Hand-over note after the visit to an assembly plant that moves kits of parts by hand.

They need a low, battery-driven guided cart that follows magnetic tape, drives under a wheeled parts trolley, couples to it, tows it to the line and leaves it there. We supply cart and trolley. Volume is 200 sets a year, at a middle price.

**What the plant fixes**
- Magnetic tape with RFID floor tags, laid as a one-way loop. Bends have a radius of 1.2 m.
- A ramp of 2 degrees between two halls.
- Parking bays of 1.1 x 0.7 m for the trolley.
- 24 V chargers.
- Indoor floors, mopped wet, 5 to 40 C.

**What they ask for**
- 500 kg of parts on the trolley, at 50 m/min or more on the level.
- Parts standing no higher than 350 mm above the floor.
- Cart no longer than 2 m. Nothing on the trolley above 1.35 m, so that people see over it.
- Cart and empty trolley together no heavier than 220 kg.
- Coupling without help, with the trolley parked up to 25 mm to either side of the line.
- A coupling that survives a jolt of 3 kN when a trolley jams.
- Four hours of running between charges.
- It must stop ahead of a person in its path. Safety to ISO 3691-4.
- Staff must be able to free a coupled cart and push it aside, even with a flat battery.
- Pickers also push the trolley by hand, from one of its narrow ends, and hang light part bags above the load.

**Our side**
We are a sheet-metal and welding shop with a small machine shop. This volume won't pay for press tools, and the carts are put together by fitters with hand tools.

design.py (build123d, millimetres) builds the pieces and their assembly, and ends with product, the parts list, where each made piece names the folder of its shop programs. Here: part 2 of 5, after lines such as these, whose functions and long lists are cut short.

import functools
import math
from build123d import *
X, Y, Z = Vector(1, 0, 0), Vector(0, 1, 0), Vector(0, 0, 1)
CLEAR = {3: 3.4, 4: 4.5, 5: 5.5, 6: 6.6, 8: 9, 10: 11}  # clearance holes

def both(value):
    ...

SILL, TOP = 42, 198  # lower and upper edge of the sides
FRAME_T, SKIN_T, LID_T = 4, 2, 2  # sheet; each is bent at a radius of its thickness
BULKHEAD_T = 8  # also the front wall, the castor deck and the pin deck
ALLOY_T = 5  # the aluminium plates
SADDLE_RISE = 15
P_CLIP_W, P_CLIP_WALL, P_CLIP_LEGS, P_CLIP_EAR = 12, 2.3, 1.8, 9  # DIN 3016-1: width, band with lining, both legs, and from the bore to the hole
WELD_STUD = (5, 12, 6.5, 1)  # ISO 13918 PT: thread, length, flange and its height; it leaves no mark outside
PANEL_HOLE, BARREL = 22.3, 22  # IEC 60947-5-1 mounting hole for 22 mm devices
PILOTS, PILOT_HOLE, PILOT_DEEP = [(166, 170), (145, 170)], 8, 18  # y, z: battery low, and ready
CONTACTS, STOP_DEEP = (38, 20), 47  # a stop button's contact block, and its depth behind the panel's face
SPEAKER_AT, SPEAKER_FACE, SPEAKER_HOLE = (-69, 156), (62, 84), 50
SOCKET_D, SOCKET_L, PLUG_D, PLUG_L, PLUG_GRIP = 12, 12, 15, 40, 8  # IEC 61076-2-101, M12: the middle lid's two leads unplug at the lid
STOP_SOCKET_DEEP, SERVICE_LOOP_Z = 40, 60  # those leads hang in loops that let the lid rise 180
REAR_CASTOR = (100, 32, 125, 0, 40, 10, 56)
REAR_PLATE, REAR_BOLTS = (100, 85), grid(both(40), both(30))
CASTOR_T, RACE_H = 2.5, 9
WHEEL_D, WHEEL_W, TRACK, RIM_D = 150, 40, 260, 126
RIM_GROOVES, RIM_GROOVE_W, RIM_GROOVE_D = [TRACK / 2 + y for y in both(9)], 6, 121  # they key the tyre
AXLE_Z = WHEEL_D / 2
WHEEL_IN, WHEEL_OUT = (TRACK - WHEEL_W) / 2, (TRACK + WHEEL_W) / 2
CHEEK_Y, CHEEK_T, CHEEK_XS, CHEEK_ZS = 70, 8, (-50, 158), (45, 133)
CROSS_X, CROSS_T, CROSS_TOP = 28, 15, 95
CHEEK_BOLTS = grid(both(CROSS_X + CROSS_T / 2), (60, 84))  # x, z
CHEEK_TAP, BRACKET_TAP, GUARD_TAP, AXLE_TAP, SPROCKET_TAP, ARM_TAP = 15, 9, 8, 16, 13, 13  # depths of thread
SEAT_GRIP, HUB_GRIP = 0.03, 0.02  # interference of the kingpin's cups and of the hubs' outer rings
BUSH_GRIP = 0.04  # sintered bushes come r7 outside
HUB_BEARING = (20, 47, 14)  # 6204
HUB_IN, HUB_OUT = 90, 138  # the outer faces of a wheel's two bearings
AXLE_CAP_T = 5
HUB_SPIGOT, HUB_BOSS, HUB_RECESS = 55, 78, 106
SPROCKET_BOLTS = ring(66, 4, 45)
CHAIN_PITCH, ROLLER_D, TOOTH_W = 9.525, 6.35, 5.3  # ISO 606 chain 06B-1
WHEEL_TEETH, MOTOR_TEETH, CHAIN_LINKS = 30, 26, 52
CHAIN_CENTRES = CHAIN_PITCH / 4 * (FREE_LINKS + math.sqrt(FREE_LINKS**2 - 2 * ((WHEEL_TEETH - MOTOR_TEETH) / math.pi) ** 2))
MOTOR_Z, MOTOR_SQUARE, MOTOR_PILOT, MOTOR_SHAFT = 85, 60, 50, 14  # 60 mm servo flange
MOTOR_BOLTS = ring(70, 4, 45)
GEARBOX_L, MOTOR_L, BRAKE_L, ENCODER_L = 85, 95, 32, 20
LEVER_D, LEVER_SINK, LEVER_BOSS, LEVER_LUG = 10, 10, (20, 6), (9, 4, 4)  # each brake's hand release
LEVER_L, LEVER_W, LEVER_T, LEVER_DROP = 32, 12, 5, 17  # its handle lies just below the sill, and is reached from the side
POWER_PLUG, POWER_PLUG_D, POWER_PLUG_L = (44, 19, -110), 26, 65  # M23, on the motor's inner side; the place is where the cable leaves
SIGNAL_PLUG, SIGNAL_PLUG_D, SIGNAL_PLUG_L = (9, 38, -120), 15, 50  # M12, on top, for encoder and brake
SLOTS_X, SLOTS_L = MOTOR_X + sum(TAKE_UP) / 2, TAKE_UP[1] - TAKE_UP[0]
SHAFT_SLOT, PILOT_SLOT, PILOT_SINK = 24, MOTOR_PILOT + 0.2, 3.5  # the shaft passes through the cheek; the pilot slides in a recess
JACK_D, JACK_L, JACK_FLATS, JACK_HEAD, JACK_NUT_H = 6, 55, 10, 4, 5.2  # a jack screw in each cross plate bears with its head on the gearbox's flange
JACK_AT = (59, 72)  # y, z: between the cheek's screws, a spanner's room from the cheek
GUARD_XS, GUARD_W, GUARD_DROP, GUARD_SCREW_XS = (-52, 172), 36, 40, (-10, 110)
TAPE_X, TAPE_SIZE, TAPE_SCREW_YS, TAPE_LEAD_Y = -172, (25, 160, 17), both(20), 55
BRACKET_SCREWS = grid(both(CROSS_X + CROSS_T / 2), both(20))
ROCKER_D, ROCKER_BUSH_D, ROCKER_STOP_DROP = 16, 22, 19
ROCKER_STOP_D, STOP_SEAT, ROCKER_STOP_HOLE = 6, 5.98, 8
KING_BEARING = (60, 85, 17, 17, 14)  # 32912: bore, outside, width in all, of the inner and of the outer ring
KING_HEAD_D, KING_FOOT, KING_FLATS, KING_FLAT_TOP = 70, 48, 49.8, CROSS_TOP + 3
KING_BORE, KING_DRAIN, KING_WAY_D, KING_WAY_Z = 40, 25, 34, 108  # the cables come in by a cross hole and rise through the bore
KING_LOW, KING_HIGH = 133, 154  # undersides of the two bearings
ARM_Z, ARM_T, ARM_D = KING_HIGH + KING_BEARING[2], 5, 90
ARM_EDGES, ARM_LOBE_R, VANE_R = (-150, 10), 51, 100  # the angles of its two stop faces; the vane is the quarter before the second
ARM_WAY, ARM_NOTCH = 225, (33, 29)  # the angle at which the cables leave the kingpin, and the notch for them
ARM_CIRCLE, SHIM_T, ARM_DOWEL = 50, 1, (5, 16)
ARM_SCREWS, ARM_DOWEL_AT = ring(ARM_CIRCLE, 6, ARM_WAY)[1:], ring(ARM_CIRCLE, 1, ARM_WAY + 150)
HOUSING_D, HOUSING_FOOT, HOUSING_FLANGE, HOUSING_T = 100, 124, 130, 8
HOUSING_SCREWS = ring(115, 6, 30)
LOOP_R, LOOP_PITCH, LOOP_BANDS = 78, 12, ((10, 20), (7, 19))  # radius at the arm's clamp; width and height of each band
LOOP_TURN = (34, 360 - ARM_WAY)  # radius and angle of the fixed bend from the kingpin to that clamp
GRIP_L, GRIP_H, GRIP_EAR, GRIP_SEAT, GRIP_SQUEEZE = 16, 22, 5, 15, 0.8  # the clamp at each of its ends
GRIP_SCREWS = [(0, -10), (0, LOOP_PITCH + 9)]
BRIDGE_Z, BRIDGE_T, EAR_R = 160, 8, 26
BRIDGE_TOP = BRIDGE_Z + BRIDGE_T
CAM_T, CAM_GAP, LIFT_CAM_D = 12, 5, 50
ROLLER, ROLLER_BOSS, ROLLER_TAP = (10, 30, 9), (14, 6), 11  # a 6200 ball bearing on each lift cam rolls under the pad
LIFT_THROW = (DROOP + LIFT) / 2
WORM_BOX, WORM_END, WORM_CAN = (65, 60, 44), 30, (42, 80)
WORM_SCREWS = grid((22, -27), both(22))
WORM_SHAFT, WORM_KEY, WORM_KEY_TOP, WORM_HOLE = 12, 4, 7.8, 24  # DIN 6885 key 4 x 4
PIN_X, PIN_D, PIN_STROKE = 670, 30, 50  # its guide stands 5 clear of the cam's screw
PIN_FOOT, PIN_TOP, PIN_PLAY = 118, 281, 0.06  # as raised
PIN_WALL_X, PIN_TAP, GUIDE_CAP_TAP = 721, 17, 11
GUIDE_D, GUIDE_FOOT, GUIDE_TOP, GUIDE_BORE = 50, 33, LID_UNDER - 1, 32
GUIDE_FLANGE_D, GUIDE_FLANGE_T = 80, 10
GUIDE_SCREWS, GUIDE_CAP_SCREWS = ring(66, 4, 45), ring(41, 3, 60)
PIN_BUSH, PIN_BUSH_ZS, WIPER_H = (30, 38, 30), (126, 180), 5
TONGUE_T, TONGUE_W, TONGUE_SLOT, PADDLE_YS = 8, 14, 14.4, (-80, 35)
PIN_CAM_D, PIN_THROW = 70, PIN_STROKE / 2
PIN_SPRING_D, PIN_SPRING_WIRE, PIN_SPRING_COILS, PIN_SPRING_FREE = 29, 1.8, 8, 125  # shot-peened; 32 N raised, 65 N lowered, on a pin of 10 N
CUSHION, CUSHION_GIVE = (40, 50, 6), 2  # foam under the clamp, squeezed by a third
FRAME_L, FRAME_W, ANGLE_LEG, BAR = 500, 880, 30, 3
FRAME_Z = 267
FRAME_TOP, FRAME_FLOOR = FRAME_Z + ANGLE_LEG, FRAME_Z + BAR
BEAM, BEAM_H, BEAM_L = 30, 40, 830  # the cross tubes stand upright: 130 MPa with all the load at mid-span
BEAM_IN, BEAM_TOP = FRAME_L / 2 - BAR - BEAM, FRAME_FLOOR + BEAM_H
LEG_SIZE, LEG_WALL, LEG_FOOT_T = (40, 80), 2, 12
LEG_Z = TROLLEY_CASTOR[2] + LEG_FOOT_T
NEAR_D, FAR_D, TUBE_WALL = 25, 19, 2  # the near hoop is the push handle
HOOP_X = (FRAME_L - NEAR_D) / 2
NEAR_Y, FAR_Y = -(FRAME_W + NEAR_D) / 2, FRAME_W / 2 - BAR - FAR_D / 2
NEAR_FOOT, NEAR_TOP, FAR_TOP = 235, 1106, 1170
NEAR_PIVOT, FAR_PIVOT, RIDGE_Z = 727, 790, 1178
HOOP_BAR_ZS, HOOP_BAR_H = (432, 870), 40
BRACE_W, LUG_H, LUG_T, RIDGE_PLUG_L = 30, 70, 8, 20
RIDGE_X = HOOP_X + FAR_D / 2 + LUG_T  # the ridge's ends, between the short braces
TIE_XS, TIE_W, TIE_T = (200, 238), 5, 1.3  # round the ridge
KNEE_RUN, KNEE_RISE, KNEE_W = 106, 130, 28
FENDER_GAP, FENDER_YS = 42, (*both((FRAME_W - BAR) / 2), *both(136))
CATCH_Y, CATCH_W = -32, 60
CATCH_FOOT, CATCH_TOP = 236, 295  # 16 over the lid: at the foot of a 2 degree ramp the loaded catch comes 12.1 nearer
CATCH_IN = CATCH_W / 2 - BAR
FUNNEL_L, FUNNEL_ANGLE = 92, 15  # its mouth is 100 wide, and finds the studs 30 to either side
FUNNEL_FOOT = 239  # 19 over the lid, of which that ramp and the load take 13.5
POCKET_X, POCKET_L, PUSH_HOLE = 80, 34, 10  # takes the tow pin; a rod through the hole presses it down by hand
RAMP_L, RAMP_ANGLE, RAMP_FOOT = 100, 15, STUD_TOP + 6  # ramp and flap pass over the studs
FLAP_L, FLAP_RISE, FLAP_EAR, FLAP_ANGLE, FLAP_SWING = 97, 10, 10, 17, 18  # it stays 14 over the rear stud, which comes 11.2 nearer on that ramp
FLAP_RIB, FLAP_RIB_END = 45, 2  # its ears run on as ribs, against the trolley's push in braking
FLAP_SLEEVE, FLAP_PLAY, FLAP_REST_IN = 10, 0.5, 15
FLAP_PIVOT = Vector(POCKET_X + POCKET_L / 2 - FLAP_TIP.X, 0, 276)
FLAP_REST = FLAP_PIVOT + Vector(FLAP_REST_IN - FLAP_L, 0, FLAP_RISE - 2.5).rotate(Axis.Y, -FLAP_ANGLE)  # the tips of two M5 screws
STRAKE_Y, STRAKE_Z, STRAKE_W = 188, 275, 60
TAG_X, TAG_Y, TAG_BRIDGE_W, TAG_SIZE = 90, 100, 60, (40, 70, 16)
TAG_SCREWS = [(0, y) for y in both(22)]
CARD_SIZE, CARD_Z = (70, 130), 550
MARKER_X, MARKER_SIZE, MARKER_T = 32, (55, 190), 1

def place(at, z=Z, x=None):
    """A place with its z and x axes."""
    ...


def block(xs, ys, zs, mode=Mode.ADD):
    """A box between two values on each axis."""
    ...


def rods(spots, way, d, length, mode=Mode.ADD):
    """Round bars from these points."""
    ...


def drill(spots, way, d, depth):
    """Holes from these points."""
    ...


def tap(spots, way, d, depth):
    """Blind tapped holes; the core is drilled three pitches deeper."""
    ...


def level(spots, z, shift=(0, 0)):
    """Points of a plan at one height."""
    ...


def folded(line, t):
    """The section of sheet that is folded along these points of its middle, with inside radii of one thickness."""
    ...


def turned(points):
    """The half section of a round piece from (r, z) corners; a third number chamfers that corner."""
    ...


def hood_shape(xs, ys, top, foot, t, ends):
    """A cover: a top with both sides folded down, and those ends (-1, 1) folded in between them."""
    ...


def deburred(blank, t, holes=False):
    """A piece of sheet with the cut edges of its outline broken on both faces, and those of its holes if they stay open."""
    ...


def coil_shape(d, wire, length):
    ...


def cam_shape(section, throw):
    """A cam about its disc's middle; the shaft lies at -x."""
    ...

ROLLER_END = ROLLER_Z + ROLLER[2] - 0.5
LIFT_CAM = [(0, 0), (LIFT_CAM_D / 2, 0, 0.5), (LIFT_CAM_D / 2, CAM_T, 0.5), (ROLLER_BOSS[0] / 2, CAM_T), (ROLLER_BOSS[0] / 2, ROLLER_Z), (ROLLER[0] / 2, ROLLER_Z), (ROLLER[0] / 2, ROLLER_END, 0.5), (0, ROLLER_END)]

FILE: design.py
def make_lift_cam():
    """A crank disc with the roller's journal. Half of the springs' and the drive unit's load, 490 N, asks 7.4 N m of it."""
    with BuildPart() as cam:
        add(cam_shape(LIFT_CAM, LIFT_THROW))
        tap([(0, 0, ROLLER_END)], -Z, 5, ROLLER_TAP)
    return cam.part


# Swivel and drive carrier

SEAT_R, SEAT_LOW, SEAT_HIGH = (KING_BEARING[1] - SEAT_GRIP) / 2, KING_LOW + KING_BEARING[2], KING_HIGH
HOUSING = [(SEAT_R, HOUSING_FOOT, 1), (HOUSING_D / 2, HOUSING_FOOT, 1), (HOUSING_D / 2, BRIDGE_Z - HOUSING_T), (HOUSING_FLANGE / 2, BRIDGE_Z - HOUSING_T, 0.5), (HOUSING_FLANGE / 2, BRIDGE_Z, 0.5),
           (HOUSING_D / 2, BRIDGE_Z), (HOUSING_D / 2, BRIDGE_TOP, 1), (SEAT_R, BRIDGE_TOP, 0.5), (SEAT_R, SEAT_HIGH), (SEAT_R - 3.5, SEAT_HIGH), (SEAT_R - 3.5, SEAT_LOW), (SEAT_R, SEAT_LOW)]


def make_swivel_housing():
    with BuildPart() as housing:
        revolve(turned(HOUSING), Axis.Z)
        drill(level(HOUSING_SCREWS, BRIDGE_Z), -Z, CLEAR[6], HOUSING_T)
    return housing.part


KING_TOP = ARM_Z - SHIM_T
KINGPIN = [(KING_DRAIN / 2, KING_FOOT), (KING_HEAD_D / 2, KING_FOOT, 1), (KING_HEAD_D / 2, KING_LOW, 1), (KING_BEARING[0] / 2, KING_LOW), (KING_BEARING[0] / 2, KING_TOP, 1),
           (KING_BORE / 2, KING_TOP, 1), (KING_BORE / 2, KING_WAY_Z), (KING_DRAIN / 2, KING_WAY_Z)]


def make_kingpin():
    with BuildPart() as kingpin:
        revolve(turned(KINGPIN), Axis.Z)
        for way in (-1, 1):
            block((way * KING_FLATS / 2, way * KING_HEAD_D), both(KING_HEAD_D), (KING_FOOT, KING_FLAT_TOP), Mode.SUBTRACT)
        drill([(-KING_HEAD_D / 2, 0, KING_WAY_Z)], X, KING_WAY_D, KING_HEAD_D)
        drill([(-KING_FLATS / 2, 0, AXLE_Z)], X, ROCKER_D, KING_FLATS)
        drill([(-KING_FLATS / 2, 0, AXLE_Z - ROCKER_STOP_DROP)], X, STOP_SEAT, KING_FLATS)
        drill([(0, 0, AXLE_Z)], Y, 6, KING_HEAD_D)
        tap(level(ARM_SCREWS, KING_TOP), -Z, 5, ARM_TAP)
        drill(level(ARM_DOWEL_AT, KING_TOP), -Z, ARM_DOWEL[0] - 0.02, ARM_TAP)
    return kingpin.part


def make_arm_shim():
    """The arm is screwed down on it and holds the upper bearing; its thickness is picked at assembly, to leave the pair without play."""
    with BuildPart() as shim:
        rods([(0, 0, 0)], Z, KING_BEARING[0] - 1, SHIM_T)
        drill([(0, 0, 0)], Z, KING_BORE + 1, SHIM_T)
        drill(level(ARM_SCREWS + ARM_DOWEL_AT, 0), Z, CLEAR[5], SHIM_T)
    return shim.part


def make_swivel_arm():
    """It carries the cables' clamp, and meets the buffer with an edge at each end of the swivel.
    Its vane covers the centre switch whenever the unit points right, so the way back to the centre is always known."""
    first, last = ARM_EDGES
    with BuildPart() as arm:
        with BuildSketch() as outline:
            Circle(VANE_R)
            Rectangle(VANE_R, VANE_R, rotation=last - 90, align=(Align.MIN, Align.MIN), mode=Mode.INTERSECT)
            with Locations((-GRIP_L / 2, LOOP_TURN[0] - LOOP_R)):
                Circle(ARM_LOBE_R)
            Rectangle(VANE_R, VANE_R, rotation=first, align=(Align.MIN, Align.MAX), mode=Mode.SUBTRACT)
            Circle(ARM_D / 2)
            Circle(KING_BORE / 2, mode=Mode.SUBTRACT)
            RectangleRounded(*ARM_NOTCH, 5, rotation=ARM_WAY, align=(Align.MIN, Align.CENTER), mode=Mode.SUBTRACT)
            fillet(outline.vertices().sort_by_distance((0, 0, 0))[-2:], 4)
        extrude(amount=ARM_T)
        drill(level(ARM_SCREWS, 0), Z, CLEAR[5], ARM_T)
        drill(level(ARM_DOWEL_AT, 0), Z, ARM_DOWEL[0] + 0.03, ARM_T)
        drill(level(GRIP_SCREWS, 0, (0, -LOOP_R)), Z, 4, ARM_T)
    return arm.part


CLIP_X, CLIP_SLOT, CLIP_GROOVE = CROSS_X + CROSS_T + 0.2, 1.1, 15.2  # DIN 471 groove for 16 mm
ROCKER_R, ROCKER_END = ROCKER_D / 2 - 0.015, CLIP_X + 4
ROCKER = [(0, -ROCKER_END), (ROCKER_R, -ROCKER_END, 1), (ROCKER_R, ROCKER_END, 1), (0, ROCKER_END)]


def make_rocker_pin():
    with BuildPart() as pin:
        revolve(turned(ROCKER), Axis.Z)
        for z in (-CLIP_X - CLIP_SLOT, CLIP_X):
            revolve(turned([(CLIP_GROOVE / 2, z), (ROCKER_D, z), (ROCKER_D, z + CLIP_SLOT), (CLIP_GROOVE / 2, z + CLIP_SLOT)]), Axis.Z, mode=Mode.SUBTRACT)
    return pin.part


def make_cross_plate():
    with BuildPart() as plate:
        block((0, CROSS_T), both(CHEEK_Y), (CHEEK_ZS[0], CROSS_TOP))
        drill([(0, 0, AXLE_Z)], X, ROCKER_BUSH_D, CROSS_T)
        drill([(0, 0, AXLE_Z - ROCKER_STOP_DROP)], X, ROCKER_STOP_HOLE, CROSS_T)
        drill([(0, *JACK_AT)], X, JACK_D, CROSS_T)
        for way in (-1, 1):
            tap([(CROSS_T / 2, way * CHEEK_Y, z) for x, z in CHEEK_BOLTS if x > 0], -Y * way, 8, CHEEK_TAP)
        tap([(CROSS_T / 2, y, CHEEK_ZS[0]) for x, y in BRACKET_SCREWS if x > 0], Z, 5, BRACKET_TAP)
    return plate.part


def cheek_blank():
    with BuildPart() as cheek:
        with BuildSketch(Plane.XZ) as outline:
            with Locations((sum(CHEEK_XS) / 2, sum(CHEEK_ZS) / 2)):
                RectangleRounded(CHEEK_XS[1] - CHEEK_XS[0], CHEEK_ZS[1] - CHEEK_ZS[0], 5)
            with Locations((SLOTS_X, MOTOR_Z)):
                SlotCenterToCenter(SLOTS_L, SHAFT_SLOT, mode=Mode.SUBTRACT)
        extrude(amount=CHEEK_T, dir=Y)
        drill([(0, 0, AXLE_Z)], Y, HUB_BEARING[0], CHEEK_T)
        drill([(x, 0, z) for x, z in CHEEK_BOLTS], Y, CLEAR[8], CHEEK_T)
        tap([(x, CHEEK_T / 2, CHEEK_ZS[1]) for x in GUARD_SCREW_XS], -Z, 4, GUARD_TAP)
    return cheek.part


def make_cheek():
    """With the gearbox's four screws eased, the jack screw sets the chain to 4 of play at mid-span; its nut and those screws then lock it."""
    with BuildPart() as cheek:
        add(cheek_blank())
        with BuildSketch(Plane.XZ):
            with Locations((SLOTS_X, MOTOR_Z)):
                SlotCenterToCenter(SLOTS_L, PILOT_SLOT)
        extrude(amount=PILOT_SINK, dir=Y, mode=Mode.SUBTRACT)
        with BuildSketch(Plane.XZ):
            with Locations((SLOTS_X, MOTOR_Z)):
                with Locations(*MOTOR_BOLTS):
                    SlotCenterToCenter(SLOTS_L, CLEAR[5])
        extrude(amount=CHEEK_T, dir=Y, mode=Mode.SUBTRACT)
    return cheek.part


def make_chain_guard():
    (a, b), mid = GUARD_XS, LID_T / 2
    with BuildPart() as guard:
        extrude(Plane.XZ * folded([(a, -GUARD_DROP), (a, mid), (b, mid), (b, -GUARD_DROP)], LID_T), GUARD_W, dir=Y)
        drill([(x, CHEEK_T / 2, 0) for x in GUARD_SCREW_XS], Z, CLEAR[4], LID_T)
    return guard.part


AXLE_R, AXLE_START, AXLE_END = HUB_BEARING[0] / 2, CHEEK_Y + 0.5, HUB_OUT - 0.5
AXLE = [(0, AXLE_START), (AXLE_R - 0.01, AXLE_START, 0.5), (AXLE_R - 0.01, CHEEK_Y + CHEEK_T), (AXLE_R + 4, CHEEK_Y + CHEEK_T, 0.5), (AXLE_R + 4, HUB_IN, 0.5),
        (AXLE_R, HUB_IN), (AXLE_R, AXLE_END, 1), (0, AXLE_END)]


def make_axle():
    with BuildPart() as axle:
        revolve(turned(AXLE), Axis.Z)
        tap([(0, 0, AXLE_START)], Z, 8, AXLE_TAP)
        tap([(0, 0, AXLE_END)], -Z, 8, AXLE_TAP)
    return axle.part


AXLE_CAP = [(CLEAR[8] / 2, 0), (AXLE_R + 4, 0, 0.3), (AXLE_R + 4, AXLE_CAP_T, 0.5), (CLEAR[8] / 2, AXLE_CAP_T)]


def make_axle_cap():
    with BuildPart() as cap:  # draws the axle's shoulder against the cheek, or the bearings against that shoulder
        revolve(turned(AXLE_CAP), Axis.Z)
    return cap.part


SEAT_IN, SEAT_OUT, HUB_SEAT_R = HUB_IN + HUB_BEARING[2], HUB_OUT - HUB_BEARING[2], (HUB_BEARING[1] - HUB_GRIP) / 2
SPACER = [(AXLE_R + 0.25, SEAT_IN), (AXLE_R + 3.5, SEAT_IN), (AXLE_R + 3.5, SEAT_OUT), (AXLE_R + 0.25, SEAT_OUT)]


def make_bearing_spacer():
    with BuildPart() as spacer:
        revolve(turned(SPACER), Axis.Z)
    return spacer.part


HUB = [(HUB_SEAT_R, HUB_IN, 0.5), (HUB_SPIGOT / 2, HUB_IN, 0.5), (HUB_SPIGOT / 2, HUB_IN + TOOTH_W), (HUB_BOSS / 2, HUB_IN + TOOTH_W, 0.5), (HUB_BOSS / 2, WHEEL_IN),
       (RIM_D / 2, WHEEL_IN), (RIM_D / 2, WHEEL_OUT), (HUB_RECESS / 2, WHEEL_OUT, 1), (HUB_RECESS / 2, HUB_OUT), (HUB_SEAT_R, HUB_OUT, 0.5),
       (HUB_SEAT_R, SEAT_OUT), (HUB_SEAT_R - 3, SEAT_OUT), (HUB_SEAT_R - 3, SEAT_IN), (HUB_SEAT_R, SEAT_IN)]


def rim_groove(y):
    return turned([(RIM_GROOVE_D / 2, y - RIM_GROOVE_W / 2), (RIM_D / 2, y - RIM_GROOVE_W / 2), (RIM_D / 2, y + RIM_GROOVE_W / 2), (RIM_GROOVE_D / 2, y + RIM_GROOVE_W / 2)])


def make_wheel_hub():
    with BuildPart() as hub:  # the rim is knurled
        revolve(turned(HUB), Axis.Z)
        for y in RIM_GROOVES:
            revolve(rim_groove(y), Axis.Z, mode=Mode.SUBTRACT)
        tap(level(SPROCKET_BOLTS, HUB_IN + TOOTH_W), Z, 5, SPROCKET_TAP)
    return hub.part


def make_tyre():
    """Solid rubber of 80 Shore A, vulcanised onto the primed rim and into its grooves."""
    with BuildPart() as tyre:
        revolve(turned([(RIM_D / 2, WHEEL_IN), (WHEEL_D / 2, WHEEL_IN), (WHEEL_D / 2, WHEEL_OUT), (RIM_D / 2, WHEEL_OUT)]), Axis.Z)
        fillet(tyre.edges().filter_by(GeomType.CIRCLE).group_by(SortBy.RADIUS)[-1], 4)
        for y in RIM_GROOVES:
            revolve(rim_groove(y), Axis.Z)
    return tyre.part


def make_sensor_bracket():
    front, back = TAPE_X - TAPE_SIZE[0] / 2, CROSS_X + CROSS_T
    with BuildPart() as bracket:
        with BuildSketch():
            with Locations(((front + back) / 2, 0)):
                RectangleRounded(back - front, 70, 5)
        extrude(amount=-ALLOY_T)
        drill(level(BRACKET_SCREWS, 0), -Z, CLEAR[5], ALLOY_T)
        drill([(TAPE_X, y, 0) for y in TAPE_SCREW_YS], -Z, CLEAR[4], ALLOY_T)
    return bracket.part


# Tow pin

PIN_R = (PIN_D - PIN_PLAY) / 2
PIN = [(0, PIN_FOOT), (PIN_R, PIN_FOOT, 1), (PIN_R, PIN_TOP, 3), (0, PIN_TOP)]


def make_tow_pin():
    with BuildPart() as pin:
        revolve(turned(PIN), Axis.Z)
        tap([(0, 0, PIN_FOOT)], Z, 8, PIN_TAP)
    return pin.part


FLANGE_TOP = TOP + GUIDE_FLANGE_T
GUIDE = [(GUIDE_BORE / 2, GUIDE_FOOT, 0.5), (GUIDE_D / 2, GUIDE_FOOT, 1), (GUIDE_D / 2, TOP), (GUIDE_FLANGE_D / 2, TOP, 0.5), (GUIDE_FLANGE_D / 2, FLANGE_TOP, 0.5),
         (GUIDE_D / 2, FLANGE_TOP), (GUIDE_D / 2, GUIDE_TOP, 0.5), (PIN_BUSH[1] / 2, GUIDE_TOP, 0.5), (PIN_BUSH[1] / 2, PIN_BUSH_ZS[0]), (GUIDE_BORE / 2, PIN_BUSH_ZS[0])]
SLOT_TOP, SLOT_R = PIN_FOOT + 5, 5  # the slot's end catches the tongue if the cam is taken off


def make_pin_guide():
    with BuildPart() as guide:
        revolve(turned(GUIDE), Axis.Z)
        with BuildSketch(Plane.YZ):
            with Locations((0, SLOT_TOP)):
                RectangleRounded(TONGUE_SLOT, SLOT_TOP, SLOT_R, align=(Align.CENTER, Align.MAX))
        extrude(amount=GUIDE_D, mode=Mode.SUBTRACT)
        drill(level(GUIDE_SCREWS, FLANGE_TOP), -Z, CLEAR[6], GUIDE_FLANGE_T)
        tap(level(GUIDE_CAP_SCREWS, GUIDE_FOOT), Z, 4, GUIDE_CAP_TAP)
    return guide.part


def make_pin_tongue():
    reach = PIN_WALL_X - CAM_GAP - PIN_X
    with BuildPart() as tongue:
        with BuildSketch():
            Circle(PIN_D / 2 - 0.5)
            Rectangle(reach - 1, TONGUE_W, align=(Align.MIN, Align.CENTER))
            with Locations((reach, sum(PADDLE_YS) / 2)):
                RectangleRounded(CAM_T + 2, PADDLE_YS[1] - PADDLE_YS[0], 2, align=(Align.MAX, Align.CENTER))
            Circle(CLEAR[8] / 2, mode=Mode.SUBTRACT)
        extrude(amount=-TONGUE_T)
    return tongue.part


def make_guide_cap():
    with BuildPart() as cap:
        rods([(0, 0, 0)], -Z, GUIDE_D + 2, FRAME_T)
        drill(level(GUIDE_CAP_SCREWS, 0), -Z, CLEAR[4], FRAME_T)
    return cap.part


def make_pin_spring():
    return coil_shape(PIN_SPRING_D, PIN_SPRING_WIRE, PIN_FOOT - TONGUE_T - GUIDE_FOOT)


PIN_CAM = [(0, 0), (PIN_CAM_D / 2, 0, 0.5), (PIN_CAM_D / 2, CAM_T, 0.5), (0, CAM_T)]


def make_pin_cam():
    return cam_shape(PIN_CAM, PIN_THROW)


# Trolley


def angle_shape(length):
    """An angle along x with its heel on the axis, mitred at both ends."""
    with BuildPart() as angle:
        block(both(length / 2), (0, ANGLE_LEG), (0, BAR))
        block(both(length / 2), (0, BAR), (0, ANGLE_LEG))
        for way in (-1, 1):
            split(bisect_by=Plane((way * length / 2, 0, 0), z_dir=(-way, -1, 0)))
    return angle.part


def make_side_angle():
    return angle_shape(FRAME_L)


def make_cross_angle():
    return angle_shape(FRAME_W)


def box_section(size, wall, corner, length):
    """Rectangular tube along z from 0."""
    with BuildPart() as tube:
        with BuildSketch():
            RectangleRounded(*size, corner)
            RectangleRounded(*(side - 2 * wall for side in size), corner - wall, mode=Mode.SUBTRACT)
        extrude(amount=length)
    return tube.part


def make_cross_tube():
    return box_section((BEAM, BEAM_H), BAR, 1.5 * BAR, BEAM_L)


def tube_shape(d, length, mitres, bolts=()):
    """A tube along z from 0; its mitres (0 at the start, 1 at the end) leave it shorter at +x. Bolts cross it at those heights."""
    with BuildPart() as tube:
        start, end = -d * (0 in mitres), length + d * (1 in mitres)
        rods([(0, 0, start)], Z, d, end - start)
        drill([(0, 0, start)], Z, d - 2 * TUBE_WALL, end - start)
        for end in mitres:
            split(bisect_by=Plane((0, 0, end * length), z_dir=(-1, 0, 1 - 2 * end)))
        for z in bolts:
            drill([(-d / 2, 0, z)], X, CLEAR[6], d)
    return tube.part


def make_near_post():
    return tube_shape(NEAR_D, NEAR_TOP - NEAR_FOOT, (1,), [NEAR_PIVOT - NEAR_FOOT])


def make_far_post():
    return tube_shape(FAR_D, FAR_TOP - FRAME_FLOOR, (1,), [FAR_PIVOT - FRAME_FLOOR])


def make_near_rail():
    return tube_shape(NEAR_D, 2 * HOOP_X, (0, 1))


def make_far_rail():
    return tube_shape(FAR_D, 2 * HOOP_X, (0, 1))


def make_ridge():
    return tube_shape(NEAR_D, 2 * (RIDGE_X - BAR), ())


PLUG_R = NEAR_D / 2 - TUBE_WALL - 0.1
RIDGE_PLUG = [(0, 0), (NEAR_D / 2, 0, 0.5), (NEAR_D / 2, BAR), (PLUG_R, BAR), (PLUG_R, RIDGE_PLUG_L, 1), (0, RIDGE_PLUG_L)]


def make_ridge_plug():
    with BuildPart() as plug:
        revolve(turned(RIDGE_PLUG), Axis.Z)
        drill([(0, 0, 0)], Z, 6, RIDGE_PLUG_L)
    return plug.part


def flat_shape(length, width, t=BAR):
    """Flat bar along x, centred, lying on z = 0."""
    with BuildPart() as bar:
        block(both(length / 2), both(width / 2), (0, t))
    return bar.part


def make_hoop_bar():
    return flat_shape(2 * HOOP_X - BAR, HOOP_BAR_H)


def make_fender():
    return flat_shape(FRAME_W, ANGLE_LEG)


def make_fender_stay():
    return flat_shape(FENDER_GAP, ANGLE_LEG)


def make_strake():
    return flat_shape(2 * BEAM_IN, STRAKE_W)


def make_leg():
    return box_section(LEG_SIZE, LEG_WALL, 2 * LEG_WALL, FRAME_Z - LEG_Z)


def make_leg_foot():
    with BuildPart() as foot:
        with BuildSketch():
            RectangleRounded(*LEG_SIZE, 2 * LEG_WALL)
        extrude(amount=LEG_FOOT_T)
        drill([(0, 0, 0)], Z, 12, LEG_FOOT_T)
    return foot.part


def make_knee():
    """Its post stands at x = 0 and the cross tube's top lies at y = 0."""
    inner = 1 - KNEE_W * math.hypot(KNEE_RUN, KNEE_RISE) / (KNEE_RUN * KNEE_RISE)
    with BuildPart() as knee:
        with BuildSketch():
            Polygon((inner * KNEE_RUN, 0), (KNEE_RUN, 0), (0, KNEE_RISE), (0, inner * KNEE_RISE), align=None)
        extrude(amount=BAR / 2, both=True)
    return knee.part


def make_lug():
    with BuildPart() as lug:
        with BuildSketch():
            with Locations((0, BRACE_W / 2)):
                RectangleRounded(BRACE_W, LUG_H, 3, align=(Align.CENTER, Align.MAX))
        extrude(amount=LUG_T)
        drill([(0, 0, 0)], Z, CLEAR[6], LUG_T)
    return lug.part


NEAR_BRACE, FAR_BRACE = Vector(0, -NEAR_Y, RIDGE_Z - NEAR_PIVOT), Vector(0, -FAR_Y, RIDGE_Z - FAR_PIVOT)


def brace_shape(length):
    with BuildPart() as brace:
        with BuildSketch():
            with Locations((length / 2, 0)):
                SlotCenterToCenter(length, BRACE_W)
        extrude(amount=BAR)
        drill([(0, 0, 0), (length, 0, 0)], Z, CLEAR[6], BAR)
    return brace.part


def make_near_brace():
    return deburred(brace_shape(NEAR_BRACE.length), BAR)

def make_far_brace():
    return deburred(brace_shape(FAR_BRACE.length), BAR)


def catch_blank():
    """A channel, open below, between the cross tubes."""
    with BuildPart() as catch:
        add(hood_shape(both(BEAM_IN), both(CATCH_W / 2), CATCH_TOP, CATCH_FOOT, BAR, ()))
        drill([FLAP_PIVOT - Y * CATCH_W / 2], Y, CLEAR[6], CATCH_W)
        drill([FLAP_REST - Y * CATCH_W / 2], Y, 5, CATCH_W)
        drill([(POCKET_X, 0, CATCH_TOP)], -Z, PUSH_HOLE, BAR)
    return catch.part


def make_catch():
    return deburred(catch_blank(), BAR)


def make_catch_funnel():
    """The catch's flared mouth, under the rear cross angle; its throat is x = 0."""
    roof, wall = FRAME_Z - BAR / 2, BAR / 2
    with BuildPart() as funnel:
        corners = []
        for way in (-1, 1):
            along = X.rotate(Axis.Z, way * FUNNEL_ANGLE)
            across = Z.cross(along)
            heel = Y * way * CATCH_W / 2 - across * way * BAR
            section = folded([(-2 * way * BAR, roof), (way * wall, roof), (way * wall, FUNNEL_FOOT)], BAR)
            extrude(Plane(heel, across, along) * section, FUNNEL_L, dir=along)
            corners += [heel - across * 2 * way * BAR + along * run for run in (0, FUNNEL_L)][::-way]
        with BuildSketch(Plane.XY.offset(FRAME_Z)):
            Polygon(*corners, align=None)
        extrude(amount=-BAR)
    return funnel.part


def make_catch_flap():
    """The cart stops 50 short, raises its pin and creeps on. The pin lifts this flap with 1 N and meets the ramp's face, and the flap falls behind it.
    The pin may rise anywhere from 90 short to the pocket. Built level, about its pivot."""
    ear, mid = CATCH_IN - FLAP_PLAY - BAR / 2, FLAP_RISE + BAR / 2
    with BuildPart() as flap:
        extrude(Plane.YZ.offset(-FLAP_RIB) * folded([(-ear, -FLAP_EAR), (-ear, mid), (ear, mid), (ear, -FLAP_EAR)], BAR), FLAP_RIB + FLAP_EAR, dir=X)
        with BuildSketch(Plane.XZ):  # the ribs taper, to pass over the studs
            Polygon((-FLAP_RIB, -FLAP_EAR), (-FLAP_EAR, -FLAP_EAR), (-FLAP_RIB, FLAP_RIB_END), align=None)
        extrude(amount=CATCH_IN, both=True, mode=Mode.SUBTRACT)
        block((-FLAP_L, 0), both(ear - 1.5 * BAR), (FLAP_RISE, FLAP_RISE + BAR))
        block((-FLAP_L, -FLAP_RIB - 2 * BAR), both(CATCH_IN - FLAP_PLAY), (FLAP_RISE, FLAP_RISE + BAR))
        drill([(0, -CATCH_IN, 0)], Y, FLAP_SLEEVE + 0.3, 2 * CATCH_IN)
    return flap.part


def make_catch_ramp():
    """The pin pulls on its upright face; the slope is the stay of that face."""
    slope = math.radians(RAMP_ANGLE)
    with BuildPart() as ramp:
        line = [(BAR / 2, CATCH_TOP - 2 * BAR - 1), (BAR / 2, RAMP_FOOT), (RAMP_L * math.cos(slope), RAMP_FOOT + RAMP_L * math.sin(slope))]
        extrude(Plane.XZ * folded(line, BAR), CATCH_IN - 0.15, both=True)
    return ramp.part


def make_tag_bridge():
    with BuildPart() as bridge:
        block(both(TAG_BRIDGE_W / 2), (CATCH_Y + CATCH_W / 2 - TAG_Y, STRAKE_Y - STRAKE_W / 2 - TAG_Y), (0, BAR))
        drill(level(TAG_SCREWS, 0), Z, CLEAR[4], BAR)
    return bridge.part


def make_card_plate():
    return flat_shape(*CARD_SIZE, LID_T)


def make_marker():
    return flat_shape(*MARKER_SIZE, MARKER_T)


# Standard parts

HEADS = {"ISO4762": {3: (5.5, 3, 2.5), 4: (7, 4, 3), 5: (8.5, 5, 4), 6: (10, 6, 5), 8: (13, 8, 6), 10: (16, 10, 8)},  # across, high, key
         "ISO7380": {3: (5.7, 1.65, 2), 4: (7.6, 2.2, 2.5), 5: (9.5, 2.75, 3), 6: (10.5, 3.3, 4), 8: (14, 4.4, 5)}}


@functools.cache
def make_screw(standard, d, length):
    across, high, key = HEADS[standard][d]
    crown = [(across / 2, high, 0.05 * across)] if standard == "ISO4762" else [(across / 2, 0.15 * high), (0.455 * across, 0.4 * high), (0.35 * across, 0.75 * high), (0.21 * across, high)]
    with BuildPart() as screw:
        revolve(turned([(0, -length), (d / 2, -length, min(0.12 * d, 0.6)), (d / 2, 0), (across / 2, 0), *crown, (0, high)]), Axis.Z)
        with BuildSketch(Plane.XY.offset(high)):
            RegularPolygon(key / 2, 6, major_radius=False)
        extrude(amount=-0.55 * high, mode=Mode.SUBTRACT)
    return screw.part


def cap_screw(d, length):
    return make_screw("ISO4762", d, length)


def button_screw(d, length):
    return make_screw("ISO7380", d, length)


@functools.cache
def make_hex_screw(d, length, flats, high):
    with BuildPart() as screw:
        with BuildSketch():
            RegularPolygon(flats / 2, 6, major_radius=False)
        extrude(amount=high)
        revolve(turned([(0, -length), (d / 2, -length, 0.6), (d / 2, 0), (0, 0)]), Axis.Z)
    return screw.part


def make_set_screw(d, length):
    with BuildPart() as screw:
        revolve(turned([(0, -length), (d / 2, -length, 0.6), (d / 2, 0), (0, 0)]), Axis.Z)
        with BuildSketch():
            RegularPolygon(d / 4, 6, major_radius=False)
        extrude(amount=-0.78 * d, mode=Mode.SUBTRACT)
    return screw.part


@functools.cache
def make_nut(d, flats, high):
    with BuildPart() as nut:
        with BuildSketch():
            RegularPolygon(flats / 2, 6, major_radius=False)
            Circle(d / 2, mode=Mode.SUBTRACT)
        extrude(amount=high)
    return nut.part


@functools.cache
def make_sleeve(bore, d, length, edge=0):
    """A washer, spacer, bush or bearing ring standing on z = 0."""
    corners = [(bore / 2, 0), (d / 2, 0), (d / 2, length), (bore / 2, length)]
    with BuildPart() as sleeve:
        revolve(turned([(*corner, edge) for corner in corners] if edge else corners), Axis.Z)
    return sleeve.part


def make_bush(bore, d, length):
    return make_sleeve(bore, d + BUSH_GRIP, length, 0.5)


def make_rocker_bush():
    r = (ROCKER_BUSH_D + BUSH_GRIP) / 2
    with BuildPart() as bush:
        revolve(turned([(ROCKER_D / 2, -13), (r, -13, 0.4), (r, 0), (14, 0), (14, 3), (ROCKER_D / 2, 3, 0.4)]), Axis.Z)
    return bush.part


def make_pin_shape(d, length, edge):
    with BuildPart() as pin:
        revolve(turned([(0, 0), (d / 2, 0, edge), (d / 2, length, edge), (0, length)]), Axis.Z)
    return pin.part


def make_circlip():
    with BuildPart() as clip:
        with BuildSketch():
            with Locations((0, 0.4)):
                Circle(CLIP_GROOVE / 2 + 1.8)
            with Locations((0, -CLIP_GROOVE / 2 - 1.2)):
                RectangleRounded(10, 4.6, 1)
            Circle(CLIP_GROOVE / 2, mode=Mode.SUBTRACT)
            Rectangle(3, ROCKER_D, align=(Align.CENTER, Align.MAX), mode=Mode.SUBTRACT)
            with Locations(*[(x, -CLIP_GROOVE / 2 - 1.6) for x in both(3.2)]):
                Circle(0.85, mode=Mode.SUBTRACT)
        extrude(amount=1)
    return clip.part


def make_king_cup():
    """Outer ring of a taper roller bearing, back on z = 0."""
    _, d, _, _, wide = KING_BEARING
    with BuildPart() as cup:
        revolve(turned([(d / 2 - 6.3, 0), (d / 2, 0, 1), (d / 2, wide), (d / 2 - 2.8, wide)]), Axis.Z)
    return cup.part


def make_king_cone():
    """Its inner ring with the rollers and their cage."""
    bore, d, wide, own, cup = KING_BEARING
    with BuildPart() as cone:
        revolve(turned([(bore / 2, wide - own), (d / 2 - 6.05, wide - own), (d / 2 - 2.86, cup), (bore / 2 + 7, cup + 1), (bore / 2 + 7, wide), (bore / 2, wide, 1)]), Axis.Z)
    return cone.part


def make_lip_seal(shaft, d, high):
    """As it comes: the lip is under the shaft's size, and the outside over the bore's."""
    shaft, d = shaft - 0.4, d + 0.2
    with BuildPart() as seal:
        revolve(turned([(shaft / 2 + 1, 0), (d / 2, 0, 0.4), (d / 2, high), (d / 2 - 1.2, high), (d / 2 - 1.2, 1.5), (shaft / 2 + 2, 1.5), (shaft / 2 + 1.6, high - 1), (shaft / 2, high - 1.6), (shaft / 2, high - 2.2)]), Axis.Z)
    return seal.part


def make_grommet(hole, bore, panel=FRAME_T):
    """In a panel under z = 0; without a bore it is a blind one."""
    rim, inner = hole / 2 + 3, [(bore / 2, 2), (bore / 2, -panel - 2)] if bore else [(0, 2), (0, 0.5), (hole / 2 - 3, 0.5), (hole / 2 - 3, -panel - 2)]
    lip = hole / 2 + (hole / 12 if bore else 1)
    with BuildPart() as grommet:
        revolve(turned([(lip, -panel - 2, 0.8), (lip, -panel), (hole / 2, -panel), (hole / 2, 0), (rim, 0), (rim, 2, 0.8), *inner]), Axis.Z)
    return grommet.part


def make_standoff(d, flats, high, stud):
    with BuildPart() as standoff:
        with BuildSketch():
            RegularPolygon(flats / 2, 6, major_radius=False)
        extrude(amount=high)
        rods([(0, 0, 0)], -Z, d, stud)
        drill([(0, 0, high)], -Z, d, 2 * d + 1)
    return standoff.part


def make_saddle():
    """It seats at z = 0; the cable runs along x."""
    with BuildPart() as saddle:
        with BuildSketch(Plane.YZ):
            with Locations((0, 12)):
                RectangleRounded(18, 24, 3)
            with Locations((0, SADDLE_RISE)):
                Circle(6, mode=Mode.SUBTRACT)
        extrude(amount=7, both=True)
        drill([(0, 0, 0)], Z, 5, 7)
    return saddle.part


def make_weld_stud():
    d, length, flange, high = WELD_STUD
    with BuildPart() as stud:
        revolve(turned([(0, 0), (flange / 2, 0), (flange / 2, high), (d / 2, high), (d / 2, length, 0.5), (0, length)]), Axis.Z)
    return stud.part


def make_p_clip(bore):
    """Band and lining as one, drawn closed. Its legs lie on z = 0 with their hole at the origin; the cables run along x."""
    ear, r = bore / 2 + P_CLIP_EAR, bore / 2 + P_CLIP_WALL
    with BuildPart() as clip:
        with BuildSketch():
            Circle(P_CLIP_W / 2)
            Rectangle(P_CLIP_W, ear, align=(Align.CENTER, Align.MAX))
        extrude(amount=P_CLIP_LEGS)
        rods([(-P_CLIP_W / 2, -ear, r)], X, 2 * r, P_CLIP_W)
        drill([(-P_CLIP_W / 2, -ear, r)], X, bore, P_CLIP_W)
        drill([(0, 0, 0)], Z, 5.3, P_CLIP_LEGS)
    return clip.part


def make_lead_plug():
    """Its mouth is z = 0."""
    with BuildPart() as plug:
        revolve(turned([(SOCKET_D / 2, 0), (PLUG_D / 2, 0, 0.5), (PLUG_D / 2, 12), (PLUG_D / 2 - 1, 12), (PLUG_D / 2 - 1, PLUG_L - 12), (4, PLUG_L), (0, PLUG_L), (0, PLUG_GRIP), (SOCKET_D / 2, PLUG_GRIP)]), Axis.Z)
    return plug.part


def make_tube_plug():
    """Its head lies under z = 0, and its ribs are drawn as squeezed in the tube."""
    bore = NEAR_D - 2 * TUBE_WALL
    with BuildPart() as plug:
        rods([(0, 0, 0)], -Z, NEAR_D, 4)
        fillet(plug.edges().group_by(Axis.Z)[0], 1.6)
        rods([(0, 0, 0)], Z, bore - 2.4, 13)
        rods([(0, 0, 2 + 2.8 * k) for k in range(4)], Z, bore + 0.08, 0.9)
        drill([(0, 0, 0)], Z, bore - 5.6, 13)
    return plug.part


def make_ridge_tie():
    """A cable tie about z, with its head toward +x."""
    with BuildPart() as tie:
        add(make_sleeve(NEAR_D, NEAR_D + 2 * TIE_T, TIE_W))
        block((NEAR_D / 2 + TIE_T / 2, NEAR_D / 2 + 7), both(4), (-1, TIE_W + 1))
    return tie.part


def make_cushion():
    with BuildPart() as cushion:
        block(both(CUSHION[0] / 2), both(CUSHION[1] / 2), (-CUSHION[2], 0))
    return cushion.part


# Castors


def make_castor_top(castor, plate=None, bolts=()):
    """The fixed part of a swivel castor under z = 0: a bolted plate, or else an M12 stem."""
    axle, race = castor[5:]
    under = -2 * CASTOR_T - RACE_H - 0.2
    with BuildPart() as top:
        revolve(turned([(0, 0), (0.44 * race, 0), (0.44 * race, -CASTOR_T), (0.48 * race, -CASTOR_T - 4), (axle / 2 + 1, -CASTOR_T - 4), (axle / 2 + 1, under), (axle, under), (axle - 2, under - 2), (0, under - 2)]), Axis.Z)
        if plate:
            with BuildSketch():
                RectangleRounded(*plate, 6)
            extrude(amount=-CASTOR_T)
            drill(level(bolts, 0), -Z, 8.2, CASTOR_T)
        else:
            rods([(0, 0, 0)], Z, 12, 25)
    return top.part


def fork_legs(castor, top):
    """Two legs with the axle bolt, hanging from that height."""
    d, _, high, trail, room, axle, race = castor
    z = d / 2 - high
    with BuildPart(mode=Mode.PRIVATE) as legs:
        for y in (-room / 2 - CASTOR_T, room / 2):
            with BuildSketch(Plane.XZ.offset(-y)):
                Polygon((-race / 2, top), (-race / 2, top - 8), (trail - 0.95 * axle, z - 0.85 * axle), (trail + 1.25 * axle, z), (race / 2, top), align=None)
                with Locations((trail, z)):
                    Circle(1.3 * axle)
            extrude(amount=CASTOR_T, dir=Y)
        rods([(trail, -room / 2, z)], Y, axle, room)
        for way in (-1, 1):
            with BuildSketch(Plane((trail, way * (room / 2 + CASTOR_T), z), X, Y * way)):
                RegularPolygon(0.8 * axle, 6, major_radius=False)
            extrude(amount=0.65 * axle)
    return legs.part


def make_castor_fork(castor):
    room, axle, race = castor[4:]
    top = -CASTOR_T - RACE_H
    with BuildPart() as fork:
        add(fork_legs(castor, top))
        block(both(race / 2), both(room / 2 + CASTOR_T), (top - CASTOR_T, top))
        revolve(turned([(0, top), (race / 2, top), (0.46 * race, -CASTOR_T - 4.2), (0, -CASTOR_T - 4.2)]), Axis.Z)  # lower ball race
        drill([(0, 0, 0)], -Z, axle + 2.2, 2 * RACE_H)
    return fork.part


def make_castor_bracket():
    with BuildPart() as bracket:
        with BuildSketch():
            RectangleRounded(*REAR_PLATE, 8)
        extrude(amount=-CASTOR_T)
        add(fork_legs(REAR_CASTOR, -CASTOR_T))
        drill(level(REAR_BOLTS, 0), -Z, CLEAR[8], CASTOR_T)
    return bracket.part


def make_castor_wheel(castor):
    d, wide, high, trail, room, axle, _ = castor
    at = lambda y: [(trail, y, d / 2 - high)]
    with BuildPart() as wheel:
        rods(at(-wide / 2), Y, d, wide)
        fillet(wheel.edges().filter_by(GeomType.CIRCLE), 0.3 * wide)
        for way in (-1, 1):
            drill(at(way * wide / 2), -Y * way, 0.64 * d, 0.25 * wide)
        rods(at(0.2 - room / 2), Y, 2.3 * axle, room - 0.4)
        drill(at(-room / 2), Y, axle + 0.2, room)
    return wheel.part


# Wheel drive: gearmotor along -z behind its flange, sprockets and chain

MOTOR_END = -GEARBOX_L - MOTOR_L


def square_case(top, length):
    with BuildPart(mode=Mode.PRIVATE) as case:
        block(both(MOTOR_SQUARE / 2), both(MOTOR_SQUARE / 2), (top - length, top))
        chamfer(case.edges().filter_by(Axis.Z), 2.5)
    return case.part


def make_gearbox():
    with BuildPart() as gearbox:
        add(square_case(0, 12))
        add(square_case(15 - GEARBOX_L, 15))
        rods([(0, 0, 3)], -Z, MOTOR_PILOT, 3)
        rods([(0, 0, 0)], -Z, MOTOR_SQUARE - 2, GEARBOX_L)
        drill([(0, 0, 3)], -Z, 20.1, 28)
        drill([(0, 0, -25)], -Z, 46, 45)  # ring gear of both planetary stages
        drill([(0, 0, -GEARBOX_L)], Z, 12.1, 15)
        drill(level(MOTOR_BOLTS, 0), -Z, 5, 10)
    return gearbox.part


def make_gearbox_output():
    with BuildPart() as output:
        rods([(0, 0, 4)], Z, MOTOR_SHAFT, 40)
        rods([(0, 0, 4)], -Z, 20, 29.1)
        rods([(0, 0, -25.1)], -Z, 45, 44.8)  # planet carriers
        drill([(0, 0, -70)], Z, 13, 40)
        block((0, 9), both(2.5), (18, 43))  # key
    return output.part


def make_drive_motor():
    with BuildPart() as motor:
        add(square_case(-GEARBOX_L, MOTOR_L))
        drill([(0, 0, -GEARBOX_L)], -Z, 12.1, MOTOR_L)
        drill([(0, 0, -GEARBOX_L - 12)], -Z, 33, MOTOR_L - 24)  # the stator's bore
        for mouth, d, length in ((POWER_PLUG, POWER_PLUG_D, POWER_PLUG_L), (SIGNAL_PLUG, SIGNAL_PLUG_D, SIGNAL_PLUG_L)):  # keyed angle sockets, with their plugs on
            x, y, z = mouth
            rods([mouth], -Z, d, length)
            block((min(x - 6, MOTOR_SQUARE / 2 - 1), x + 6), (min(y - 6, MOTOR_SQUARE / 2 - 1), y + 6), (z - length + 2, z - length + 20))
    return motor.part


def make_drive_rotor():
    with BuildPart() as rotor:
        rods([(0, 0, -31)], -Z, 12, -MOTOR_END + BRAKE_L + ENCODER_L - 36)
        rods([(0, 0, -GEARBOX_L - 12.1)], -Z, 32, MOTOR_L - 24.2)  # magnets
    return rotor.part


LEVER_SEAT = place((0, 1 - MOTOR_SQUARE / 2, MOTOR_END - BRAKE_L / 2), -Y, -Z)  # under the brake; the lever's handle points along its x


def make_drive_brake():
    (d, high), (_, wide, deep) = LEVER_BOSS, LEVER_LUG
    with BuildPart() as brake:
        rods([(0, 0, MOTOR_END)], -Z, MOTOR_SQUARE - 2, BRAKE_L)
        drill([(0, 0, MOTOR_END)], -Z, 12.1, BRAKE_L)
        with Locations(LEVER_SEAT):
            rods([(0, 0, -3)], Z, d, high + 3)
            drill([(0, 0, -LEVER_SINK)], Z, LEVER_D + 0.1, LEVER_SINK + high)
            block((-wide / 2, d), (-d, wide / 2), (high - deep, high), Mode.SUBTRACT)  # the quarter in which the lever's lug turns
    return brake.part


def make_brake_lever():
    """A quarter turn lifts the brake's armature on a cam and stays there, past centre; its switch keeps the driver off."""
    long, wide, deep = LEVER_LUG
    with BuildPart() as lever:
        rods([(0, 0, -LEVER_SINK)], Z, LEVER_D, LEVER_SINK + LEVER_DROP)
        block((0, long), both(wide / 2), (LEVER_BOSS[1] - deep + 0.1, LEVER_BOSS[1]))
        with BuildSketch(Plane.XY.offset(LEVER_DROP)):
            with Locations((LEVER_L / 2, 0)):
                SlotCenterToCenter(LEVER_L, LEVER_W)
        extrude(amount=LEVER_T)
        fillet(lever.edges().group_by(Axis.Z)[-1], 1.5)
    return lever.part


def make_drive_encoder():
    with BuildPart() as encoder:
        rods([(0, 0, MOTOR_END - BRAKE_L)], -Z, MOTOR_SQUARE - 6, ENCODER_L)
        fillet(encoder.edges().group_by(Axis.Z)[0], 3)
        drill([(0, 0, MOTOR_END - BRAKE_L)], -Z, 12.1, ENCODER_L - 4)
    return encoder.part


def pitch_radius(teeth):
    return CHAIN_PITCH / 2 / math.sin(math.pi / teeth)


def toothed_disc(teeth):
    """The plate of a sprocket about z = 0, with a tooth gap along +x."""
    r, seat = pitch_radius(teeth), 0.505 * ROLLER_D
    span = math.radians(70 - 45 / teeth)
    end = (r - seat * math.cos(span), seat * math.sin(span))
    tip = (r + 3, end[1] + (r + 3 - end[0]) / math.tan(span))
    with BuildPart(mode=Mode.PRIVATE) as plate:
        with BuildSketch(mode=Mode.PRIVATE) as gap:
            with BuildLine():
                ThreePointArc(end, (r - seat, 0), (end[0], -end[1]))
                Polyline((end[0], -end[1]), (tip[0], -tip[1]), tip, end)
            make_face()
        with BuildSketch():
            Circle(r + 2)
            with PolarLocations(0, teeth):
                add(gap.sketch, mode=Mode.SUBTRACT)
        extrude(amount=TOOTH_W / 2, both=True)
    return plate.part


def make_wheel_sprocket():
    with BuildPart() as sprocket:
        add(toothed_disc(WHEEL_TEETH))
        drill([(0, 0, -TOOTH_W / 2)], Z, HUB_SPIGOT + 0.05, TOOTH_W)
        drill(level(SPROCKET_BOLTS, -TOOTH_W / 2), Z, CLEAR[5], TOOTH_W)
    return sprocket.part


SET_SCREW_Z, SPROCKET_HUB = 12, 36


def make_motor_sprocket():
    with BuildPart() as sprocket:
        add(toothed_disc(MOTOR_TEETH))
        rods([(0, 0, 0)], Z, SPROCKET_HUB, 20)
        drill([(0, 0, -TOOTH_W)], Z, MOTOR_SHAFT, 30)
        block((0, 9.3), both(2.5), (-TOOTH_W, 30), Mode.SUBTRACT)
        drill([(0, 0, SET_SCREW_Z)], Y, 5, SPROCKET_HUB)
    return sprocket.part


CHAIN_LEAN = math.degrees(math.asin((pitch_radius(WHEEL_TEETH) - pitch_radius(MOTOR_TEETH)) / CHAIN_CENTRES))
CHAIN_RUN = CHAIN_CENTRES * math.cos(math.radians(CHAIN_LEAN)) / CHAIN_PITCH  # a straight run, in pitches


def chain_pin(step):
    """The place of a pin, counted clockwise from the top of the wheel's sprocket; the motor's lies at +x."""
    big, small, wrap = Y * pitch_radius(WHEEL_TEETH), Y * pitch_radius(MOTOR_TEETH), MOTOR_TEETH * (0.5 - CHAIN_LEAN / 180)
    if step < CHAIN_RUN:
        return (big + X * step * CHAIN_PITCH).rotate(Axis.Z, -CHAIN_LEAN)
    if step < CHAIN_RUN + wrap:
        return X * CHAIN_CENTRES + small.rotate(Axis.Z, -CHAIN_LEAN - (step - CHAIN_RUN) * 360 / MOTOR_TEETH)
    if step < 2 * CHAIN_RUN + wrap:
        return X * CHAIN_CENTRES - (small + X * (step - CHAIN_RUN - wrap) * CHAIN_PITCH).rotate(Axis.Z, CHAIN_LEAN)
    return -big.rotate(Axis.Z, CHAIN_LEAN - (step - 2 * CHAIN_RUN - wrap) * 360 / WHEEL_TEETH)


def make_chain():
    pins = [chain_pin(step) for step in range(CHAIN_LINKS)]
    links = [place((a + b) / 2, Z, b - a) for a, b in zip(pins, pins[1:] + pins[:1])]
    with BuildPart() as chain:
        rods([pin - Z * 2.86 for pin in pins], Z, ROLLER_D, 5.72)
        for way in (-1, 1):
            for first, z, thick, high in ((0, 2.86, 1.4, 8.26), (1, 4.26, 1.05, 8)):  # inner and outer plates
                with BuildSketch(Plane.XY.offset(way * z)):
                    with Locations(*links[first::2]):
                        SlotCenterToCenter(CHAIN_PITCH, high)
                extrude(amount=way * thick)
    return chain.part


# Worm gearmotor: its face is z = 0 and its can points to -x

WORM_TAIL = Vector(WORM_END - WORM_BOX[0] - WORM_CAN[1], 0, -WORM_BOX[2] / 2)
CAM_SEAT = BULKHEAD_T + CAM_GAP


def make_worm_motor():
    with BuildPart() as motor:
        block((WORM_END - WORM_BOX[0], WORM_END), both(WORM_BOX[1] / 2), (-WORM_BOX[2], 0))
        fillet(motor.edges().filter_by(Axis.Z), 4)
        rods([WORM_TAIL], X, WORM_CAN[0], WORM_CAN[1])
        rods([(0, 0, 0)], Z, WORM_HOLE - 0.3, BULKHEAD_T)
        drill([(0, 0, BULKHEAD_T)], -Z, 16.1, WORM_BOX[2])
        drill([(0, 0, -12)], -Z, 44, 16)  # room of the worm wheel
        drill(level(WORM_SCREWS, 0), -Z, 5, 9)
    return motor.part


def make_worm_shaft():
    with BuildPart() as shaft:
        rods([(0, 0, CAM_SEAT)], -Z, 16, WORM_BOX[2])
        rods([(0, 0, -12.1)], -Z, 43, 15.8)  # worm wheel
        rods([(0, 0, CAM_SEAT)], Z, WORM_SHAFT - 0.03, CAM_T)
        block((0, WORM_KEY_TOP - 0.3), both(WORM_KEY / 2 - 0.015), (CAM_SEAT, CAM_SEAT + CAM_T - 1))
        drill([(0, 0, CAM_SEAT + CAM_T)], -Z, 5, 12)
    return shaft.part


# Controls and sensors: each seats on z = 0

BARREL_L, NUT_D, NUT_H = 18, 28, 5


def make_panel_device(d, high, width=None):
    """A bezel, round or oblong, on a threaded 22 mm barrel."""
    with BuildPart() as device:
        with BuildSketch():
            RectangleRounded(width, d, 3) if width else Circle(d / 2)
        extrude(amount=high)
        fillet(device.edges().group_by(Axis.Z)[-1], 1)
        rods([(0, 0, 0)], -Z, BARREL, BARREL_L)
    return device.part


STOP_NECK, STOP_BARB, STOP_TAIL = 16, 0.5, 6


def make_stop_body():
    """Its barbed tail takes the contact block."""
    r, end = STOP_NECK / 2, -BARREL_L - STOP_TAIL
    with BuildPart() as body:
        add(make_panel_device(28, 18))
        revolve(turned([(0, end), (r - 0.5, end), (r + STOP_BARB, end + 2), (r, end + 2), (r, -BARREL_L), (0, -BARREL_L)]), Axis.Z)
    return body.part


def make_stop_contacts():
    """It clips on behind the panel nut."""
    r, catch = STOP_NECK / 2, -BARREL_L - STOP_TAIL + 2
    with BuildPart() as contacts:
        block(both(CONTACTS[0] / 2), both(CONTACTS[1] / 2), (-STOP_DEEP, -BARREL_L))
        drill([(0, 0, -BARREL_L)], -Z, STOP_NECK + 0.1, STOP_TAIL)
        drill([(0, 0, catch)], -Z, STOP_NECK + 2 * STOP_BARB + 0.2, 14)
        for way in (-1, 1):  # the slits free its two snap arms
            block((way * 3, way * (r + 3)), both(CONTACTS[1]), (catch - 14, -BARREL_L), Mode.SUBTRACT)
    return contacts.part


def make_socket_contacts():
    """The same block with a socket on its +y side."""
    with BuildPart() as contacts:
        add(make_stop_contacts())
        rods([(0, CONTACTS[1] / 2, -STOP_SOCKET_DEEP)], Y, SOCKET_D, SOCKET_L)
    return contacts.part


def make_release_switch():
    with BuildPart() as switch:
        add(make_panel_device(26, 6))
        with BuildSketch(Plane.YZ):  # the key
            with Locations((0, 13)):
                RectangleRounded(18, 16, 5)
        extrude(amount=1.25, both=True)
    return switch.part


def make_device_cap(d, low, high, edge, width=None):
    """The button or lens on such a bezel."""
    with BuildPart() as cap:
        with BuildSketch(Plane.XY.offset(low)):
            RectangleRounded(width, d, 3) if width else Circle(d / 2)
        extrude(amount=high - low)
        fillet(cap.edges().group_by(Axis.Z)[-1], edge)
    return cap.part


def barbed_neck(hole, panel, length):
    """The half section of a neck that snaps into a panel's hole."""
    r = hole / 2
    return turned([(r - 1.1, 0), (r - 0.1, 0), (r - 0.1, -panel), (r + 0.5, -panel), (r - 0.4, -length), (r - 1.1, -length)])


def make_hole_plug(hole):
    with BuildPart() as plug:
        rods([(0, 0, 0)], Z, 1.2 * hole, 3)
        fillet(plug.edges().group_by(Axis.Z)[-1], 2)
        revolve(barbed_neck(hole, LID_T, 9), Axis.Z)
        with Locations((0, 0, -9)):
            for angle in (0, 60, 120):
                Box(2 * hole, 2, 18, rotation=(0, 0, angle), mode=Mode.SUBTRACT)
    return plug.part


def make_pilot_lamp():
    with BuildPart() as lamp:
        revolve(barbed_neck(PILOT_HOLE, SKIN_T, 9), Axis.Z)
        for angle in (0, 90):  # the slits free its snap arms
            with Locations((0, 0, -9)):
                Box(2 * PILOT_HOLE, 1.5, 18, rotation=(0, 0, angle), mode=Mode.SUBTRACT)
        rods([(0, 0, 0)], Z, PILOT_HOLE + 2, 4)
        fillet(lamp.edges().group_by(Axis.Z)[-1], 3)
        rods([(0, 0, 0)], -Z, PILOT_HOLE / 2, PILOT_DEEP)
    return lamp.part


def make_speaker():
    with BuildPart() as speaker:
        with BuildSketch():
            RectangleRounded(*SPEAKER_FACE, 2)
        extrude(amount=1.5)
        revolve(barbed_neck(SPEAKER_HOLE, SKIN_T, 12), Axis.Z)
        rods([(0, 0, 0)], -Z, SPEAKER_HOLE - 6, 20)
        with Locations((0, 0, 1.5)):
            with GridLocations(7, 0, 6, 1):
                Box(1.2, 40, 1, mode=Mode.SUBTRACT)  # sound slots
    return speaker.part
